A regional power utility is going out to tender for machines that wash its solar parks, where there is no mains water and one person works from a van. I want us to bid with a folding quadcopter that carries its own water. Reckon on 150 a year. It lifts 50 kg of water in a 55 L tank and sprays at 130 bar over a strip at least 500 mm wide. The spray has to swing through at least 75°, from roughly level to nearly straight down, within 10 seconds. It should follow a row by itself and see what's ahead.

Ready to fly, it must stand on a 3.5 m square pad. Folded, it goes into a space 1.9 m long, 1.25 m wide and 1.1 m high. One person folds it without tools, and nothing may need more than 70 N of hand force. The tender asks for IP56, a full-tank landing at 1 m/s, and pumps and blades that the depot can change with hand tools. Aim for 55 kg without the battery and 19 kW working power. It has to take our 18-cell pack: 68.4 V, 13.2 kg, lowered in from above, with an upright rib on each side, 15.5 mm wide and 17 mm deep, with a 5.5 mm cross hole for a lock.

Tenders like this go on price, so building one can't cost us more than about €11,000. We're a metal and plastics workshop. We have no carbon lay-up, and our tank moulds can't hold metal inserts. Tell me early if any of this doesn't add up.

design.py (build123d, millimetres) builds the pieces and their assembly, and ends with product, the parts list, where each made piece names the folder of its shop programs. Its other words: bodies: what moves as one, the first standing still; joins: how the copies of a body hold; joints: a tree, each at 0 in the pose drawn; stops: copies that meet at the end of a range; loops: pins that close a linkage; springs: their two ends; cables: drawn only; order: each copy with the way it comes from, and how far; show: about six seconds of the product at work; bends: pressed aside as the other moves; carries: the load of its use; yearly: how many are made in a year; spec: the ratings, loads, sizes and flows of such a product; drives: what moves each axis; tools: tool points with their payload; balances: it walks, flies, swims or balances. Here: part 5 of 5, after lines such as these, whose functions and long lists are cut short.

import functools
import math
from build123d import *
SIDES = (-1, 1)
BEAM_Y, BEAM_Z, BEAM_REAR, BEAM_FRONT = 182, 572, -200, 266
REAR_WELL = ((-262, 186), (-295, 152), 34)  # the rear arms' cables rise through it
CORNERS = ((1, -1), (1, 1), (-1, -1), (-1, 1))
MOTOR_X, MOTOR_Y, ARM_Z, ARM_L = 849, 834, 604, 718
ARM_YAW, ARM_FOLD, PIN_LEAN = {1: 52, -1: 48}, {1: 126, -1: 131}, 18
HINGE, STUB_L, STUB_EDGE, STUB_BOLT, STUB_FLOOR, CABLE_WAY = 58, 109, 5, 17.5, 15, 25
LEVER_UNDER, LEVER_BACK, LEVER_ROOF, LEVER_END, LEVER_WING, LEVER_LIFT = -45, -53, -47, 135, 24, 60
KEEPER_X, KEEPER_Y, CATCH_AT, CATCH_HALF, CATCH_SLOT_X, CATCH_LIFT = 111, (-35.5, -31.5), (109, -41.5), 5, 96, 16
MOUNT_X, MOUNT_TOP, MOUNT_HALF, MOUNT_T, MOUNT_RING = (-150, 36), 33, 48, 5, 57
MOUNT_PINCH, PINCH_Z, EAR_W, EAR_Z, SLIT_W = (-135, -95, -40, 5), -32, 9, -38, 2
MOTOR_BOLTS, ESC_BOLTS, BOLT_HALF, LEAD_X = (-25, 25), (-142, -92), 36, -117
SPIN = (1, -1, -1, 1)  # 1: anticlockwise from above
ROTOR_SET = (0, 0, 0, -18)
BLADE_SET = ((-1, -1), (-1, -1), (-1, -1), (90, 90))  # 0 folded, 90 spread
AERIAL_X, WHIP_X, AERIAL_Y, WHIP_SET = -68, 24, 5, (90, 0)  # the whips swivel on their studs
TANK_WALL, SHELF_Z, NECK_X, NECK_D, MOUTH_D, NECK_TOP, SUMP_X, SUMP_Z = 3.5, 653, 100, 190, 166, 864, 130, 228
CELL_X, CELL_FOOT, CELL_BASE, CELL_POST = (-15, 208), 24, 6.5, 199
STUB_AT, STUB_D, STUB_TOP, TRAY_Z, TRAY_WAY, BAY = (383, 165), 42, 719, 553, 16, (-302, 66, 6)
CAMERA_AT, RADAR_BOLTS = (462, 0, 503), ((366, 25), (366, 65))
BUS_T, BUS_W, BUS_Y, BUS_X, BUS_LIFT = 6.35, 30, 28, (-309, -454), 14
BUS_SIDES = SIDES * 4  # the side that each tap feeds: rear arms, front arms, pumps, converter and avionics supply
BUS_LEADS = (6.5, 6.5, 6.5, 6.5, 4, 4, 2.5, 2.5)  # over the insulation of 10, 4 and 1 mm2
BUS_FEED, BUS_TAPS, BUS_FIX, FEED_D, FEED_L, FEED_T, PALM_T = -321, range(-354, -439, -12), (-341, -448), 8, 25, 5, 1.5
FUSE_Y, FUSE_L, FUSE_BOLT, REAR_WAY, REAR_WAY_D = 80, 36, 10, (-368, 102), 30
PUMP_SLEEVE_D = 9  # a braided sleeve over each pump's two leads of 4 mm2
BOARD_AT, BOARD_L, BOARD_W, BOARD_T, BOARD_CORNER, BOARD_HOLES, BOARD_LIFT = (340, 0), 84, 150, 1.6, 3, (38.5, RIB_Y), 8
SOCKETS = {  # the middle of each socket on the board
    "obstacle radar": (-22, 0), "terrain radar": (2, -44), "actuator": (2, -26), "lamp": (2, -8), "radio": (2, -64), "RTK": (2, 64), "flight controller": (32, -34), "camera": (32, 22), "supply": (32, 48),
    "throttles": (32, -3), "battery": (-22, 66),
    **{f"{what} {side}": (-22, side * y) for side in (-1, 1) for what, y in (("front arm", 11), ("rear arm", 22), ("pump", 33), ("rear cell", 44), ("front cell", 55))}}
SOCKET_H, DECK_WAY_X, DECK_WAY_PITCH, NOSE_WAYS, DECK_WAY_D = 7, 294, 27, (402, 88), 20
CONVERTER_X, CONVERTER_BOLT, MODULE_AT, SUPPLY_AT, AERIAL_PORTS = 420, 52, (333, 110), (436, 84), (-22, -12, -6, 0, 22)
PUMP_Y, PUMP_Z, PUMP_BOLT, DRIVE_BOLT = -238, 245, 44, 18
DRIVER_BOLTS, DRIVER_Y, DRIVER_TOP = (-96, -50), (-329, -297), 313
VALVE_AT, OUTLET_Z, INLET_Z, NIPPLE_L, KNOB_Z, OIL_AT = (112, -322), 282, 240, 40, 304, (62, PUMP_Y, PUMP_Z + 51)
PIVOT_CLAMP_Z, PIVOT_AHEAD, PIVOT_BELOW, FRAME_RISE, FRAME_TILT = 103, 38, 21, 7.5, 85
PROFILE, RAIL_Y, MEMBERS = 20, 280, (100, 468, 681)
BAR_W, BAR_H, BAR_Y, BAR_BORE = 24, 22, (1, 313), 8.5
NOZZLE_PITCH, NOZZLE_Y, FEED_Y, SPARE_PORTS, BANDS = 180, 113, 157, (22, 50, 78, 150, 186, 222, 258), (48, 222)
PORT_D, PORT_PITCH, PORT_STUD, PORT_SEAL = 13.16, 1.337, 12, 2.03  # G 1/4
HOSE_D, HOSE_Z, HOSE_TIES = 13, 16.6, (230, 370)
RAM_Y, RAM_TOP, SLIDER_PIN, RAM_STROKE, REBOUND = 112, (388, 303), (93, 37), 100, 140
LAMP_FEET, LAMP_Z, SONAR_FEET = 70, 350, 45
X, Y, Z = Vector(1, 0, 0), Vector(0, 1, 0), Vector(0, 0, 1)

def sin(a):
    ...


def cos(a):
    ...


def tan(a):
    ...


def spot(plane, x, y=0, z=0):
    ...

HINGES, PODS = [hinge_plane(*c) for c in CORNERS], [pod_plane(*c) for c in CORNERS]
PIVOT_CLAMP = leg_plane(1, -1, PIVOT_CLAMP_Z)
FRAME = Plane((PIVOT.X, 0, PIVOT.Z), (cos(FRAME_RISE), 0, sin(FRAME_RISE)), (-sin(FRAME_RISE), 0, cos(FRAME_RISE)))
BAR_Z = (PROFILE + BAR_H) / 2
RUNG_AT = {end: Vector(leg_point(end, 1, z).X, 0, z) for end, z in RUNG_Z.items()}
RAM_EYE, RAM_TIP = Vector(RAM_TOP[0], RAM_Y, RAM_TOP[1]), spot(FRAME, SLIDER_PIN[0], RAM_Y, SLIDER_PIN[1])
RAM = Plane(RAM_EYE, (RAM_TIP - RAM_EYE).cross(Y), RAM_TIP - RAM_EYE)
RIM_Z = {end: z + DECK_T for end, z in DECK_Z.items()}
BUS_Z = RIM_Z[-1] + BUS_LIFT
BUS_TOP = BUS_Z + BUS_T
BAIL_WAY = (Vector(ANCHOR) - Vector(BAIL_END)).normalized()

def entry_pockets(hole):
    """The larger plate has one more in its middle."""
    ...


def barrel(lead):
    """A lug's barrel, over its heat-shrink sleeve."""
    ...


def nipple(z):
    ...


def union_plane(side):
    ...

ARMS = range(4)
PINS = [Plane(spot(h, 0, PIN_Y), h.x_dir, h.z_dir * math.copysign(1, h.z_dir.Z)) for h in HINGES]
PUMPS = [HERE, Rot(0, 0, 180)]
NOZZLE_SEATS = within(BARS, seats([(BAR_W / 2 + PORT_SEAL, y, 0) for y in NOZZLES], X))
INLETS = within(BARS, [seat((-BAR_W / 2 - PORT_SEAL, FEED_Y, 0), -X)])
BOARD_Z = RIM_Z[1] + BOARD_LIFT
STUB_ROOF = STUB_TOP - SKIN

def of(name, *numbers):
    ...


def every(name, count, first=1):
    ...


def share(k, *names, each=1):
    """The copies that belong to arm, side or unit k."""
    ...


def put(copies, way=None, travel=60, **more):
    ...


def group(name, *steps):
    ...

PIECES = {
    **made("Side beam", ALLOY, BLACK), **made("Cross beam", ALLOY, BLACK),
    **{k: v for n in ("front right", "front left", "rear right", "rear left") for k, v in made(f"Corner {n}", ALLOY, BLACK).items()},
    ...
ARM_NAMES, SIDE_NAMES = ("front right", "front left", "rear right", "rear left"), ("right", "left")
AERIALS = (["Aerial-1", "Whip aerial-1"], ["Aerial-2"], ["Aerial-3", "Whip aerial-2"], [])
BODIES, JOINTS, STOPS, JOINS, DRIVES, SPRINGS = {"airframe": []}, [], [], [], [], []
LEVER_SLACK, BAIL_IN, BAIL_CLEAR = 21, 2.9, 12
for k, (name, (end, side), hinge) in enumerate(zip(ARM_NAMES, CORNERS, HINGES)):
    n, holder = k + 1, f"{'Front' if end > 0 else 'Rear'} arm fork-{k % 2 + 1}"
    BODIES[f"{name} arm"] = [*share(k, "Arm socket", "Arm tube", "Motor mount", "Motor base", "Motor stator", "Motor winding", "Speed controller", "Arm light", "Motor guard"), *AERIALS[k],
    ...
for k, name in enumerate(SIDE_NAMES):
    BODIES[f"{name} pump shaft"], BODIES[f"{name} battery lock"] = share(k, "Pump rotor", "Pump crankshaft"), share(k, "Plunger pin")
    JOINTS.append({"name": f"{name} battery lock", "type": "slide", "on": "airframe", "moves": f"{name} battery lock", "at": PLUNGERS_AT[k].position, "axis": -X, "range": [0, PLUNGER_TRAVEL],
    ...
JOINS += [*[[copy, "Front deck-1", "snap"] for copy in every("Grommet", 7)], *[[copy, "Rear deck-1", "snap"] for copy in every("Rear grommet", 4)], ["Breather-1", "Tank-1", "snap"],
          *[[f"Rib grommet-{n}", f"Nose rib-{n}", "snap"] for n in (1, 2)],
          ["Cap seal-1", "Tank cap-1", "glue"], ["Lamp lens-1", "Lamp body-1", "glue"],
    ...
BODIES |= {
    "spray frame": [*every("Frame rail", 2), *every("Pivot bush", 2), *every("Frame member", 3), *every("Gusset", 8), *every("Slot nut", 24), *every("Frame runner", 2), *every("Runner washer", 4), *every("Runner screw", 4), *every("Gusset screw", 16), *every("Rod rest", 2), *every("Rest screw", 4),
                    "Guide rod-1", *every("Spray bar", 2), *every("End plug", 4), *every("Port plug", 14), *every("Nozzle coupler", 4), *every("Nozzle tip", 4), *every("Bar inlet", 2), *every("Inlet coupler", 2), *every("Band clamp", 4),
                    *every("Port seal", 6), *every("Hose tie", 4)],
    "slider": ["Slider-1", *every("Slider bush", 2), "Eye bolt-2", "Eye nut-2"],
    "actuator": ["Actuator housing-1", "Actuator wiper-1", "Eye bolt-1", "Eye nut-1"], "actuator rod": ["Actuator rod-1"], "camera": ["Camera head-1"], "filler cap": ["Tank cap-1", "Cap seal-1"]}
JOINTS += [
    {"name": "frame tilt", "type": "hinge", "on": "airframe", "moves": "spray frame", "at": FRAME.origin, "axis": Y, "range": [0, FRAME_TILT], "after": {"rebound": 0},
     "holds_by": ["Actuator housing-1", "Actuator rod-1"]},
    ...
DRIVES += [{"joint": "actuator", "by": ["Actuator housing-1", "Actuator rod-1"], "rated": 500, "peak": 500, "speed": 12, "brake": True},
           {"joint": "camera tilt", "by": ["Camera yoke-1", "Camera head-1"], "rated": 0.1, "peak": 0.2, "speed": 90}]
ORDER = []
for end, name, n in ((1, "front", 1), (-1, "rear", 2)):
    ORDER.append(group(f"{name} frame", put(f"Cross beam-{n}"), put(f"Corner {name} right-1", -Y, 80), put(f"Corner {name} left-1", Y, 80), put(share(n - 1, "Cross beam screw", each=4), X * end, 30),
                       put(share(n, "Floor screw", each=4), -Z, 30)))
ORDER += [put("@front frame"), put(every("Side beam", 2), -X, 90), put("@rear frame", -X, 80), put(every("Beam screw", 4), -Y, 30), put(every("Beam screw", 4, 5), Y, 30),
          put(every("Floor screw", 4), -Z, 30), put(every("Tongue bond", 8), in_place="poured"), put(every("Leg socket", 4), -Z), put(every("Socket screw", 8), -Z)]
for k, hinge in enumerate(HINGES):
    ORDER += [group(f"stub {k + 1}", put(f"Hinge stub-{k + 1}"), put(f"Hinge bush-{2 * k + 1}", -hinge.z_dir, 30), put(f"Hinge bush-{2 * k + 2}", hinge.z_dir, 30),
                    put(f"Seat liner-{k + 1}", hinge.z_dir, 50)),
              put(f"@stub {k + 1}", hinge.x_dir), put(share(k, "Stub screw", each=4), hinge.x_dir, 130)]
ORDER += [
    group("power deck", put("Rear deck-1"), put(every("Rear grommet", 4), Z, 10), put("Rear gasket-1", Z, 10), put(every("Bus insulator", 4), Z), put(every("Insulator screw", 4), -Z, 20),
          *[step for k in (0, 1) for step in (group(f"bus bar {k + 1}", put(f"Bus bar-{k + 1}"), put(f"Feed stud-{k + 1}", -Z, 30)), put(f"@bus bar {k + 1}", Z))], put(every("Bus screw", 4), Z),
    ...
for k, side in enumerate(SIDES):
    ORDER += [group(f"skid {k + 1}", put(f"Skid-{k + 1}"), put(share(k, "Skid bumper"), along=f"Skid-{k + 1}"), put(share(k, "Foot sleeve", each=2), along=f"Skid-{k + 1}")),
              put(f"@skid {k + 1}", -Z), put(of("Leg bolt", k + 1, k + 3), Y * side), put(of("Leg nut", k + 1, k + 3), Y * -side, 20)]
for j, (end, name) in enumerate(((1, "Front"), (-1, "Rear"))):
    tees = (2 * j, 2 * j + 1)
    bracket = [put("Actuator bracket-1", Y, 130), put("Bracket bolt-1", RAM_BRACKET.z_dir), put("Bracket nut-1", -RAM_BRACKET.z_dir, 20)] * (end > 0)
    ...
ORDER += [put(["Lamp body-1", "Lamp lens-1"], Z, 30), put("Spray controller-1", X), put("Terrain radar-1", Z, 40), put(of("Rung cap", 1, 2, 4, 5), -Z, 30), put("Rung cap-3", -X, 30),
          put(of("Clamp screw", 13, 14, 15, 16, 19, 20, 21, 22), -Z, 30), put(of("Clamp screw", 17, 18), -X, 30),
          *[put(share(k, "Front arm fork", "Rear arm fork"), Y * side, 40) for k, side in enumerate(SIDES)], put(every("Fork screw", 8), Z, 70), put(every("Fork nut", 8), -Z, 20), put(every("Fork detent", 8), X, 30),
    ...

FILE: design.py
for k, side in enumerate(SIDES):
    ahead = X * -side
    ORDER += [group(f"pump {k + 1}", put(f"Pump plate-{k + 1}"), put(share(k, "Pump stator", "Pump rotor"), -ahead), put(share(k, "Stator screw", each=4), ahead, 30),
                    put(share(k, "Pump case", "Pump crankshaft", "Pump head", "Pump knob", "Oil cap", "Suction coupler", "Outlet coupler"), ahead), put(share(k, "Head screw", each=4), Y * side, 70),
                    put(share(k, "Pump screw", each=4), -ahead, 90),
                    put(f"Pump hood-{k + 1}", -ahead, 90), put(share(k, "Hood screw", each=4), -ahead, 100),
                    put(f"Pump tray-{k + 1}", -Z), put(share(k, "Plate screw", each=4), -Z, 30), put(f"Pump driver-{k + 1}", Y * side), put(share(k, "Driver screw", each=2), -Z, 30),
                    put(share(k, "Lid screw", each=4), Y * side, 20)),
              put(share(k, "Pump saddle", each=2), Z, 30), put(f"@pump {k + 1}", Y * side, 220), put(every("Leg cap", 2, 5 + 2 * k), -Z, 30), put(share(k, "Saddle screw", each=4), -Z, 45),
              group(f"pivot clamp {k + 1}", put(f"Pivot clamp {SIDE_NAMES[k]}-1"), put(f"Stop pin-{k + 1}", Y * -side, 30)),
              put(f"@pivot clamp {k + 1}", PIVOT_CLAMP.x_dir, 30), put(f"Leg cap-{9 + k}", -PIVOT_CLAMP.x_dir, 30), put(every("Clamp screw", 2, 9 + 2 * k), -PIVOT_CLAMP.x_dir, 30),
              group(f"bar {k + 1}", put(f"Spray bar-{k + 1}"), put(f"End plug-{2 * k + 1}", Y * -side, 20), put(f"End plug-{2 * k + 2}", Y * side, 20), put(share(k, "Port plug", each=7), FRAME.x_dir, 20)),
              group(f"rail {k + 1}", put(f"Frame rail-{k + 1}"), put(f"Pivot bush-{k + 1}", Y * side, 30), *[put(f"Slot nut-{n + k}", FRAME.x_dir, 620) for n in (1, 3, 5, 7)],
                    *[put(f"Slot nut-{n + 2 * k}", FRAME.x_dir, 620) for n in (21, 22)])]
for m, nuts in enumerate(((9, 17, 18, 10), (11, 13, 20, 19, 12, 14), (15, 16))):
    ORDER.append(group(f"member {m + 1}", put(f"Frame member-{m + 1}"), *[put(f"Slot nut-{n}", Y, 540) for n in nuts]))
along = FRAME.x_dir
gusset_screws = lambda way, *numbers: put(of("Gusset screw", *numbers), path=[way * 32, FRAME.z_dir * -40])
ORDER += [
    group("boom", put("@member 3"), put("@bar 1", FRAME.z_dir, 30), put("@bar 2", FRAME.z_dir, 30), put(of("Band clamp", 1, 2), -Y, 290), put(of("Band clamp", 3, 4), Y, 290),
          put(every("Port seal", 4), along, 20), put(every("Port seal", 2, 5), -along, 20),
          *[put(share(n, "Nozzle coupler", "Nozzle tip"), along, 20) for n in range(4)], *[put(share(k, "Bar inlet", "Inlet coupler"), -along, 20) for k in (0, 1)]),
    group("slider", put("Slider-1"), put("Slider bush-1", -along, 20), put("Slider bush-2", along, 20)),
    group("spray frame", put("@member 1"), put("Rod rest-1", along, 20), put(of("Rest screw", 1, 2), along, 30), put("Guide rod-1", along, 20), put("@slider", along, 360), put("Rod rest-2", along, 20),
          put("@member 2", along, 20), put(of("Rest screw", 3, 4), -along, 30), put("@rail 1", -Y, 20), put("@rail 2", Y, 20), put(every("Gusset", 8), -FRAME.z_dir, 30),
          gusset_screws(Y, 1, 3, 5, 7), gusset_screws(-Y, 2, 4, 6, 8), put("@boom", along, 30), gusset_screws(along, 9, 10, 13, 14), gusset_screws(-along, 11, 12, 15, 16),
          *[step for k, side in enumerate(SIDES) for step in (put(f"Frame runner-{k + 1}", Y * side), put(share(k, "Runner washer", each=2), Y * side, 30), put(share(k, "Runner screw", each=2), Y * side, 30))]),
    put("@spray frame", along), put("Pivot bolt-1", Y, 45), put("Pivot bolt-2", -Y, 45),
    put(["Actuator housing-1", "Actuator wiper-1", "Actuator rod-1"], RAM.x_dir, 50), put(every("Eye bolt", 2), Y, 45), put(every("Eye nut", 2), -Y, 20)]

for k, (hinge, pod) in enumerate(zip(HINGES, PODS)):
    n, up, pull = k + 1, PINS[k].z_dir, hinge.x_dir * BAIL_WAY.X + hinge.y_dir * BAIL_WAY.Y
    ORDER += [
        group(f"arm {n}", put(f"Arm socket-{n}"), put(f"Arm tube-{n}", hinge.x_dir, 100), *[put(every("Tube rivet", 2, 4 * k + 2 + s), up * s, 20) for s in SIDES], put(f"Anchor pin-{n}", up),
              put(f"Motor mount-{n}", pod.x_dir, 200), put(f"Key screw-{n}", Z, 30), put(share(k, "Pinch screw", each=4), -pod.y_dir, 30),
              put([*share(k, "Motor base", "Motor stator", "Motor winding", "Motor bell"), *share(k, "Motor bearing", each=2)], Z), put(share(k, "Motor screw", each=4), -Z, 80),
              put(share(k, "Speed controller", "Arm light"), Z), put(share(k, "Controller screw", each=4), -Z, 80), put(f"Motor guard-{n}", -Z, 100),
              *[put(every(name, 2, 4 * k + 2 + s), pod.y_dir * s, 50) for s in SIDES for name in ("Guard bush", "Guard screw")], *[put(aerial, -Z, 20) for aerial in AERIALS[k]]),
        put(f"@arm {n}", hinge.x_dir, 40), put(f"Hinge pin-{n}", up, 70), put(f"Hinge clip-{n}", -hinge.x_dir, 20),
        group(f"lever {n}", put(f"Latch lever-{n}"), *[put(f"Bail bush-{2 * k + j}", hinge.z_dir * s, 20) for j, s in enumerate(SIDES, 1)],
              put(f"Catch spring-{n}", hinge.y_dir, 20), put(f"Latch catch-{n}", hinge.y_dir, 20), put(f"Catch pin-{n}", up, 30), put(f"Bail pin-{n}", up)),
        put(f"@lever {n}", up, 70), *[put(share(k, name, each=2), path=[pull * way, hinge.y_dir * -90]) for name, way in (("Bail spring", 6), ("Bail screw", 125))],
        put(share(k, "Bail nut", each=2), path=[pull * -8, hinge.y_dir * -25, hinge.x_dir * 110, hinge.y_dir * -60])]
# The leads are now drawn in, crimped and plugged; only then are the bays closed.
ORDER += [put([*every("Cable lug", 8), *every("Pump lug", 4), *every("Small lug", 4)], Z), put(every("Lug screw", 16), Z),
          group("canopy", put("Canopy-1"), put(every("RTK aerial", 2), -Z, 110), put(["Arm well right-1", "Arm well left-1"], -Z, 30), put(every("Cleat", 4), -Z)), put("@canopy", Z, 80),
          put(every("Cover screw", 2), path=[Z * -100, X * 260]),
          group("rear cover", put("Rear cover-1"), put(every("Cleat", 4, 5), -Z)), put("@rear cover", Z, 80),
          group("nose tray", put("Nose tray-1"), put("Obstacle radar-1", -Z), put(["Camera yoke-1", "Camera head-1"], -Z), put(every("Sensor screw", 4), Z, 90)),
          put("@nose tray", path=[Z * -66, X * 220]), put(every("Post screw", 4, 5), -Z, 30), put(every("Cover screw", 6, 3), -Z, 90)]
ORDER += [put(every("Propeller hub", 4), Z), put(every("Hub screw", 16), Z), put(every("Blade bush", 8), Z, 20), put(every("Blade spring", 8), Z, 20), put(every("Pad washer", 8), Z, 20),
          put([pad for k in ARMS for pad in every("Blade pad", 2, 4 * k + 1)], Z, 20), put([*every("Blade CCW", 4), *every("Blade CW", 4)], Z),
          put([pad for k in ARMS for pad in every("Blade pad", 2, 4 * k + 3)], Z, 20), put(every("Blade strap", 4), Z), put(every("Blade bolt", 8), Z), put(every("Blade tie", 4), in_place="wound")]
for k, (side, name) in enumerate(zip(SIDES, SIDE_NAMES)):
    ORDER += [put(f"Tank hose {name}-1", in_place="threaded"), put([f"Hose union-{k + 1}", *share(k, "Union collar", each=2)], union_plane(side).z_dir, 30), put(f"Pump hose {name}-1", in_place="threaded"),
              put(share(k, "Hose tie", each=2), in_place="tied")]


# ---- cables and hoses
def cable(d, finish, *legs):
    """Legs are (body, corner, corner, ...); the corners are rounded to three and a half diameters, or as a hose lies."""
    corners = [(leg[0], Vector(p)) for leg in legs for p in leg[1:]]
    radius = 3.5 * d if d < 12 else 220
    through = [(*corners[0], (corners[1][1] - corners[0][1]).normalized())]
    turns = [0, *[tan((b[1] - a[1]).get_angle(c[1] - b[1]) / 2) for a, b, c in zip(corners, corners[1:], corners[2:])], 0]
    room = [(b[1] - a[1]).length / max(s + t, 1e-6) for a, b, s, t in zip(corners, corners[1:], turns, turns[1:])]
    for k, (body, at) in enumerate(corners[1:-1], 1):
        reach, before, after = turns[k] * min(radius, room[k - 1], room[k]), (at - corners[k - 1][1]).normalized(), (corners[k + 1][1] - at).normalized()
        for point, way in ((at - before * reach, before), (at + after * reach, after)):
            if min((point - through[-1][1]).length, (point - corners[-1][1]).length) > 1.5:
                through.append((body, point, way))
    return {"d": d, "finish": finish, "through": [*through, (*corners[-1], (corners[-1][1] - corners[-2][1]).normalized())]}


def sided(side, *points):
    return [Vector(x, side * y, z) for x, y, z in points]


def to_bus(tap, pole, lane):
    """From beside the bars to the lug of this tap on the plus (1) or minus (-1) bar; a lead that crosses a bar arches 6 over its lug."""
    x, side, z = BUS_TAPS[tap], BUS_SIDES[tap], BUS_TOP + barrel(BUS_LEADS[tap]) / 2
    if pole == side:
        return sided(side, (x, lane, z), (x, BUS_Y + 20, z))
    over = z + BUS_LEADS[tap] + 7.5
    return sided(side, (x, lane, over), (x, 20, over), (x, 2, z), (x, 20 - BUS_Y, z))


def membrane(centre, hole, k):
    return [at + off for at, off in zip(centre, entry_pockets(hole)[k])]


OVER_BEAM = ((100, 629), (84, 623), (91, 623), (96.5, 623), (101.5, 623), (107, 627.5), (107, 623), (97, 629))  # y and z of the lead to each membrane


def through_rear_deck(side, k, top):
    """Over the cross beam, down in a drip loop, and up through membrane k of the deck's grommet."""
    (x, y), lane = membrane(REAR_WAY, REAR_WAY_D, k), OVER_BEAM[k]
    return sided(side, (-262, *lane), (-327, *lane), (x, y, 597), (x, y, top))


def beam_run(side, z, *lane):
    """Rearward beside the tank, and up to the bus bars."""
    return [*sided(side, (-215, 158, z)), *through_rear_deck(side, *lane)]


def fused(tap, *ways):
    """The leads of a fused tap, from where they part or each after its own way in: plus to the holder and on to its bar, and minus straight to the other."""
    x, side = BUS_TAPS[tap], BUS_SIDES[tap]
    outer, inner = FUSE_Y + FUSE_L / 2, FUSE_Y - FUSE_L / 2
    return ((RED, [*ways[0], *sided(side, (x + 8, outer + 18, BUS_Z - 2), (x, outer + 10, BUS_Z - 2), (x, outer, BUS_Z - 2))]),
            (RED, [*sided(side, (x, inner, BUS_Z + 4), (x, inner - 4, BUS_Z + 4)), *to_bus(tap, 1, 54)]),
            (DARK, [*ways[-1], *sided(side, (x + 11, FUSE_Y, BUS_TOP + 6), (x + 3, inner - 4, BUS_TOP + 7)), *to_bus(tap, -1, 53)]))


def plug(socket, z):
    """From this height down into a socket of the signal board."""
    x, y = BOARD_AT[0] + SOCKETS[socket][0], SOCKETS[socket][1]
    return [Vector(x, y, z), Vector(x, y, BOARD_Z + BOARD_T + SOCKET_H)]


def through_deck(side, way, k):
    """From this side, and up through membrane k of a grommet: way 0 is the middle one, 2 the outermost."""
    x, y = membrane((DECK_WAY_X, way * DECK_WAY_PITCH), DECK_WAY_D, k)
    return sided(side, (x - 22, y + 18, 600), (x, y, 600), (x, y, 662 + 3 * k))


def to_board(side, way, k, socket):
    return [*through_deck(side, way, k), *plug(socket, 662 + 3 * k)]


def by_middle(k, socket):
    """Through the clamp on the cross beam, which takes the hanging lead's weight, and up through membrane k of the middle grommet."""
    x, y = membrane((DECK_WAY_X, 0), DECK_WAY_D, k)
    return [Vector(299, 1.8 * y, 566), Vector(299, 1.8 * y, 598), Vector(x, y, 614), Vector(x, y, 654), *plug(socket, 654)]


def through_nose(side, k, low, top):
    return sided(side, *[(*membrane(NOSE_WAYS, DECK_WAY_D, k), z) for z in (low, top)])


def from_front(side, z):
    return sided(side, (236, 158, z), (272, 105, z - 4))


def through_arm(k, y, z):
    """From the tube's end to the corner block, as (arm, airframe) legs. A loose coil beyond the conduit pays out the 90 mm that folding takes."""
    phase = math.degrees(math.atan2(z, y))
    coil = [spot(HINGES[k], 560 - 26 * j, 19 * cos(phase + 90 * j), 19 * sin(phase + 90 * j)) for j in range(13)]
    return [spot(HINGES[k], 595, y, z), *coil, spot(HINGES[k], 205, y, z), spot(HINGES[k], 16, y, z)], [spot(HINGES[k], -16, y, z), spot(HINGES[k], -STUB_L - (88 if CORNERS[k][0] > 0 else 50), y, z)]


def up_the_well(side, k):
    return sided(side, *[(*membrane(REAR_WELL[1], REAR_WAY_D, k), z) for z in (ARM_Z, 666)])


RED, DARK = "red rubber", "black rubber"
CABLES = []
for k, (name, (end, side), pod) in enumerate(zip(ARM_NAMES, CORNERS, PODS)):
    arm, tap = f"{name} arm", (2, 3, 0, 1)[k]
    for pole, colour, z in ((1, RED, 12), (-1, DARK, 5)):
        inside, corner = through_arm(k, 3.4 * pole, 0)
        home = [*sided(side, (236, 158, 604 + 4 * pole)), *beam_run(side, 604 + 4 * pole, 1 + (pole > 0), 677)] if end > 0 else [*up_the_well(side, int(pole < 0)), *sided(side, (BUS_TAPS[tap], 128, 670))]
        CABLES.append(cable(6.5, colour, (arm, *[spot(pod, *p) for p in ((LEAD_X, 35 * pole, MOUNT_TOP - 10), (LEAD_X, 35 * pole, z), (58, 35 * pole, z), (58, -5 * pole, z), (-100, -5 * pole, z))], *inside),
                            ("airframe", *corner, *home, *to_bus(tap, pole, 68 if end > 0 else 85))))
    forward = lambda well, way: sided(side, (262, 112, 598)) if end > 0 else [*up_the_well(side, well), *sided(side, (-330, 130, 672)), *beam_run(side, 614, way, 672)[::-1], *from_front(side, 614)]
    inside, corner = through_arm(k, 0, 5)
    CABLES.append(cable(4, DARK, (arm, *[spot(pod, *p) for p in ((LEAD_X + 3, 27.5, MOUNT_TOP), (LEAD_X + 3, 27.5, 19), (54, 27.5, 19), (54, 0, 16), (-100, 0, 16))], *inside), ("airframe", *corner, *forward(2, 3), *to_board(side, 1, k // 2, f"{name.split()[0]} arm {side}"))))
    for j, x in enumerate((AERIAL_X, WHIP_X)[:len(AERIALS[k])]):
        inside, corner = through_arm(k, 2 - 4 * j, -5)
        turn, port = WHIP_SET[k // 2] * j, MODULE_AT[0] + AERIAL_PORTS[(0, 2, 3)[k] + j]
        lead = [(x - r * sin(turn), AERIAL_Y + r * cos(turn), EAR_Z - 3) for r in (7, 10)]
        CABLES.append(cable(2, DARK, (arm, *[spot(pod, *p) for p in (*lead, (x + 4, 14.5, -41), (43, 11, -41), (44, 4, -12), (-100, 4, -12))], *inside),
                            ("airframe", *corner, *forward((7, 3)[j], (7, 0)[j]), *through_deck(side, 2, 1 + 2 * (end < 0) + j), (port, -78, 674), (port, -80, RIM_Z[1] + 10), (port, 20 - MODULE_AT[1], RIM_Z[1] + 10))))
    CABLES += [cable(5, DARK, (arm, spot(pod, -82, y, 36), spot(pod, -math.sqrt(70 ** 2 - y ** 2), y, 36))) for y in (-20, -10, 10)]
    # A corrugated polyamide conduit, glued into the corner block, takes the leads over the fold; it slides in the tube, and pushes them back as the arm opens.
    CABLES.append(cable(21, "black plastic", (arm, spot(HINGES[k], 200), spot(HINGES[k], 16)), ("airframe", spot(HINGES[k], -16), spot(HINGES[k], -STUB_L - 20))))
for k, side in enumerate(SIDES):
    mine = lambda *points: [Vector(-side * x, -side * y, z) for x, y, z in points]
    drop = mine((86, -304, 330), (150, -288, 330), (190, -215, 400), (190, -158, 530), (190, -158, 583))
    sleeve = [*drop, *sided(side, *[(-215, 158, 583)] * (side < 0), (-236, 140, 590))]
    leads = [[sleeve[-1] + Z * dz, sleeve[-1] + (sleeve[-1] - sleeve[-2]).normalized() * 6 + Z * dz, *through_rear_deck(side, way, top)] for dz, way, top in ((-2, 6, 656), (2, 5, 661))]
    CABLES += [cable(PUMP_SLEEVE_D, DARK, ("airframe", *sleeve)), *[cable(BUS_LEADS[4 + k], colour, ("airframe", *way)) for colour, way in fused(4 + k, *leads)],
               cable(3, DARK, ("airframe", *[p + Z * 6 for p in drop[:2]], *[p + X * 7 for p in drop[2:4]], drop[4] + Vector(7, 0, 7), *from_front(side, 590), *to_board(side, 1, 2, f"pump {side}"))),
               *[cable(3.5, DARK, ("airframe", *mine((-41, DRIVER_Y[1], 292 + dx), (-41, PUMP_Y - 40 - dx, 292 + dx), (-41, PUMP_Y - 30 - 2 * dx, PUMP_Z + 33 - dx)))) for dx in (-4, 0, 4)],
               *[cable(3, DARK, ("airframe", *sided(side, (x, BEAM_Y - 12, 631), (x + 4, 157, 631), *[(x + 50, 162, 596), (200, 162, 596)] * (j == 0), (240, 157, 596 + 39 * j), (268, 125, 600)), *to_board(side, 1, 3 + j, f"{('rear', 'front')[j]} cell {side}"))) for j, x in enumerate(CELL_X)],
               cable(3, DARK, ("airframe", *sided(side, (*STUB_AT, STUB_ROOF - 52), (*STUB_AT, 648), (378, 100, 652)), (330 + 4 * side, 80, 652), (330 + 4 * side, 80, 628), (330 + 4 * side, 92, 628)))]
    loop = ((112, -520, OUTLET_Z), (165, -525, 185), (330, -445, 145)) if side < 0 else ((-112, 590, OUTLET_Z), (120, 560, 160), (300, 365, 135))
    CABLES += [cable(HOSE_D, DARK, ("airframe", *mine((VALVE_AT[0], VALVE_AT[1] - 90, OUTLET_Z)), *loop),
                     ("spray frame", *[spot(FRAME, x, side * y, z) for x, y, z in ((45, 322, 8), (150, RAIL_Y, HOSE_Z), (HOSE_TIES[-1] + 3, RAIL_Y, HOSE_Z), (425, RAIL_Y, HOSE_Z), (456, FEED_Y, BAR_Z),
                                                                                 (MEMBERS[-1] - BAR_W / 2 - PORT_SEAL - 102, FEED_Y, BAR_Z))]))]
on_ram = lambda *p: spot(RAM, *p)
CABLES += [
    cable(5, DARK, ("airframe", (CONVERTER_X - 12, -42, 602), *through_nose(-1, 4, 602, 662), *through_deck(-1, 2, 0)[::-1], *sided(-1, (236, 158, 594)), *beam_run(-1, 594, 4, 668))),
    *[cable(2.5, colour, ("airframe", *way)) for colour, way in fused(6, beam_run(-1, 594, 4, 668)[-1:])],
    cable(5, DARK, ("airframe", (SUPPLY_AT[0], SUPPLY_AT[1] + 23, 628), (SUPPLY_AT[0] - 4, 122, 630), (396, 104, 662), *through_deck(1, 2, 0)[::-1], *sided(1, (236, 158, 594)), *beam_run(1, 594, 4, 668))),
    *[cable(2.5, colour, ("airframe", *way)) for colour, way in fused(7, beam_run(1, 594, 4, 668)[-1:])],
    cable(3, DARK, ("airframe", (SUPPLY_AT[0], SUPPLY_AT[1] - 23, 628), (CONVERTER_X + 12, 52, 630), (CONVERTER_X + 10, 42, 632))),
    cable(4, DARK, ("airframe", (-270, 60, RIM_Z[-1] + 10), (-262, 82, RIM_Z[-1] + 10), (-246, 112, 610), (-215, 158, 576), *from_front(1, 576), *to_board(1, 2, 4, "battery"))),
    cable(4, DARK, ("airframe", (CONVERTER_X + 4, -42, 632), (CONVERTER_X, -70, 636), (396, -56, 668), *plug("throttles", 668))),
    cable(5, DARK, ("airframe", (CONVERTER_X - 12, 42, 602), *through_nose(1, 4, 602, 662), *plug("supply", 662))),
    cable(4, DARK, ("airframe", (CONVERTER_X - 8, -42, 632), (CONVERTER_X - 14, -64, 634), (396, -50, 662), *plug("flight controller", 662))),
    *[cable(3, DARK, ("airframe", *sided(s, (343, 92, 629), (343, 80, 629), (346, 84, 656)), *plug(socket, 656))) for s, socket in ((-1, "radio"), (1, "RTK"))],
    cable(3, DARK, ("airframe", (CAMERA_AT[0] - 22, 0, 545), (425, 0, 520), (412, 0, 500), (400, -12, 520), (412, 0, 545), (412, 0, 572), *through_nose(1, 2, 578, 654), *plug("camera", 654))),
    cable(5, DARK, ("airframe", (322, 20, TRAY_Z - 14), (322, 18, 552), (299, 6, 552), *by_middle(4, "obstacle radar"))),
    cable(5, DARK, ("airframe", (RUNG_AT[1].X - 26, -20, LAMP_Z), (272, -20, LAMP_Z), (284, -2, 540), *by_middle(3, "lamp"))),
    cable(5, DARK, ("airframe", RUNG_AT[1] + Vector(62, -35, -30), RUNG_AT[1] + Vector(58, -100, -40), RUNG_AT[1] + Vector(-40, -170, -10), (280, -165, 420), (280, -20, 540), *by_middle(2, "actuator"))),
    cable(4, DARK, ("airframe", RUNG_AT[1] + Vector(62, 35, -30), RUNG_AT[1] + Vector(62, 58, -30), RUNG_AT[1] + Vector(104, 46, -24)), ("actuator", on_ram(18, 48, 28), on_ram(18, 20, 28))),
    cable(4, DARK, ("airframe", RUNG_AT[-1] + Vector(-40, -SONAR_FEET - 25, 45), RUNG_AT[-1] + Vector(-30, -185, 45), (-225, -158, 500), (-190, -158, 576), *from_front(-1, 576), *to_board(-1, 0, 4, "terrain radar")))]

SPREAD = {f"{name} blade {j + 1}": 90 - BLADE_SET[k][j] for k, name in enumerate(ARM_NAMES) for j in (0, 1)}
STOWED = {f"{name} blade {j + 1}": -1 - BLADE_SET[k][j] for k, name in enumerate(ARM_NAMES) for j in (0, 1)}


def running(turns):
    return {f"{name} rotor": 360 * turns - ROTOR_SET[k] * SPIN[k] for k, name in enumerate(ARM_NAMES)} | {f"{name} pump": 720 * turns for name in SIDE_NAMES}


# Rails and what they feed:
# 68.4 V, 280 A working and 720 A for seconds, from the 18S battery (its own switch and protection isolate it; disarming stops the drives) through the blade socket (450 A, 900 A for 10 s)
#   and an M8 stud with a conical washer on each pole to the two bus bars:
#   four speed controllers (50 A in a hover, limited to 160 A, two 10 mm2 leads each with keyed plugs, unfused as is usual in flight; three phase leads to each motor),
#   two pump drivers (37 A, fused 50 A, two 4 mm2 leads in one sleeve; three phase leads each), the converter (3 A, fused 5 A, twin 1 mm2 cable), the avionics supply (0.1 A, fused 3 A, twin 1 mm2 cable).
# 12 V, 3 A, from the avionics supply straight to the flight controller's first input; nothing else hangs on it.
# 12 V, 15 A, from the converter to the signal board, where every branch has a fuse of its own:
#   the flight controller's second input (through a diode), radio, RTK module, each radar, camera gimbal, the load cells' 5 V, lamp (3 A, switched on the board), actuator driver (5 A, two cores on to the actuator).
# Signals, all by the signal board to the flight controller: a PWM throttle line to each speed controller and pump driver, and their telemetry on one CAN bus; radars, RTK and the battery's data on a second
#   (both are stars at 125 kbit/s, terminated at the hub); PWM to the actuator driver and gimbal; the four load cells' bridges.
#   Every plug on the board latches, and each arm, pump and other job has a plug of its own series or pole count.
#   Coaxial leads join the pod aerials to the radio and the canopy's aerials to the RTK module. There are no brakes, encoders or stop button.
product = {
    "name": "Solar panel washing quadcopter", "yearly": 150,
    "pieces": PIECES, "bodies": BODIES, "joins": JOINS, "joints": JOINTS, "stops": STOPS, "springs": SPRINGS,
    "loops": [{"between": ["actuator rod", "slider"], "at": RAM_TIP, "axis": Y}],
    "bends": [[cord, f"Arm tube-{k + 1}"] for k in ARMS for cord in share(k, "Fork detent", each=2)],
    "drives": DRIVES, "balances": True,
    "tools": [{"on": "Tank-1", "at": (NECK_X, 0, 520), "payload_kg": 50}],
    "carries": [{"on": ["Tank-1"], "newtons": 490}],
    "cables": CABLES, "order": ORDER,
    "show": [{"move": SPREAD, "seconds": 0.8},
             {"move": running(3) | {"actuator": RAM_STROKE, "rebound": 0, "camera tilt": 80}, "seconds": 2, "steady": True},
             {"move": running(5) | {"actuator": 0, "rebound": 0, "camera tilt": 0}, "seconds": 1.4, "steady": True},
             {"move": STOWED | {f"{name} catch": CATCH_LIFT for name in ARM_NAMES}, "seconds": 0.6},
             *[{"move": {f"{name} {joint}": angle for name in ARM_NAMES for joint, angle in zip(("lever", "bail"), angles)}, "seconds": 0.2}
               for angles in ((LEVER_SLACK, -BAIL_IN), (LEVER_LIFT, 0), (LEVER_LIFT, BAIL_CLEAR))],
             {"move": {f"{name} fold": ARM_FOLD[end] for name, (end, _) in zip(ARM_NAMES, CORNERS) if end > 0}, "seconds": 0.8},
             {"move": {f"{name} fold": ARM_FOLD[end] for name, (end, _) in zip(ARM_NAMES, CORNERS) if end < 0}, "seconds": 0.8}],
    # The mass is without the battery. Both bays are shut by gaskets and by entry grommets with a membrane for each lead; what hangs outside them is potted or sealed.
    "spec": {"grams": 55000, "volts": 68.4, "watts": 19000, "ip": 56,
             "work": [{"drive": "actuator", "by": "motor", "out": "frame tilt", "travel": FRAME_TILT, "newtons": 3000, "rated": 500}],  # against the two pressure hoses and the wind
             "flows": [{"of": "water", "bar": 0.1, "in": (NECK_X, 0, 520), "out": (PUMPS[k] * Pos(nipple(INLET_Z))).position, "bore": 6} for k in (0, 1)]
             + [{"of": "water", "bar": 130, "in": (INLETS[n // 2] * Pos(0, 0, 90)).position, "out": (NOZZLE_SEATS[n] * Pos(0, 0, 45)).position, "bore": 0.9} for n in range(4)]},
}
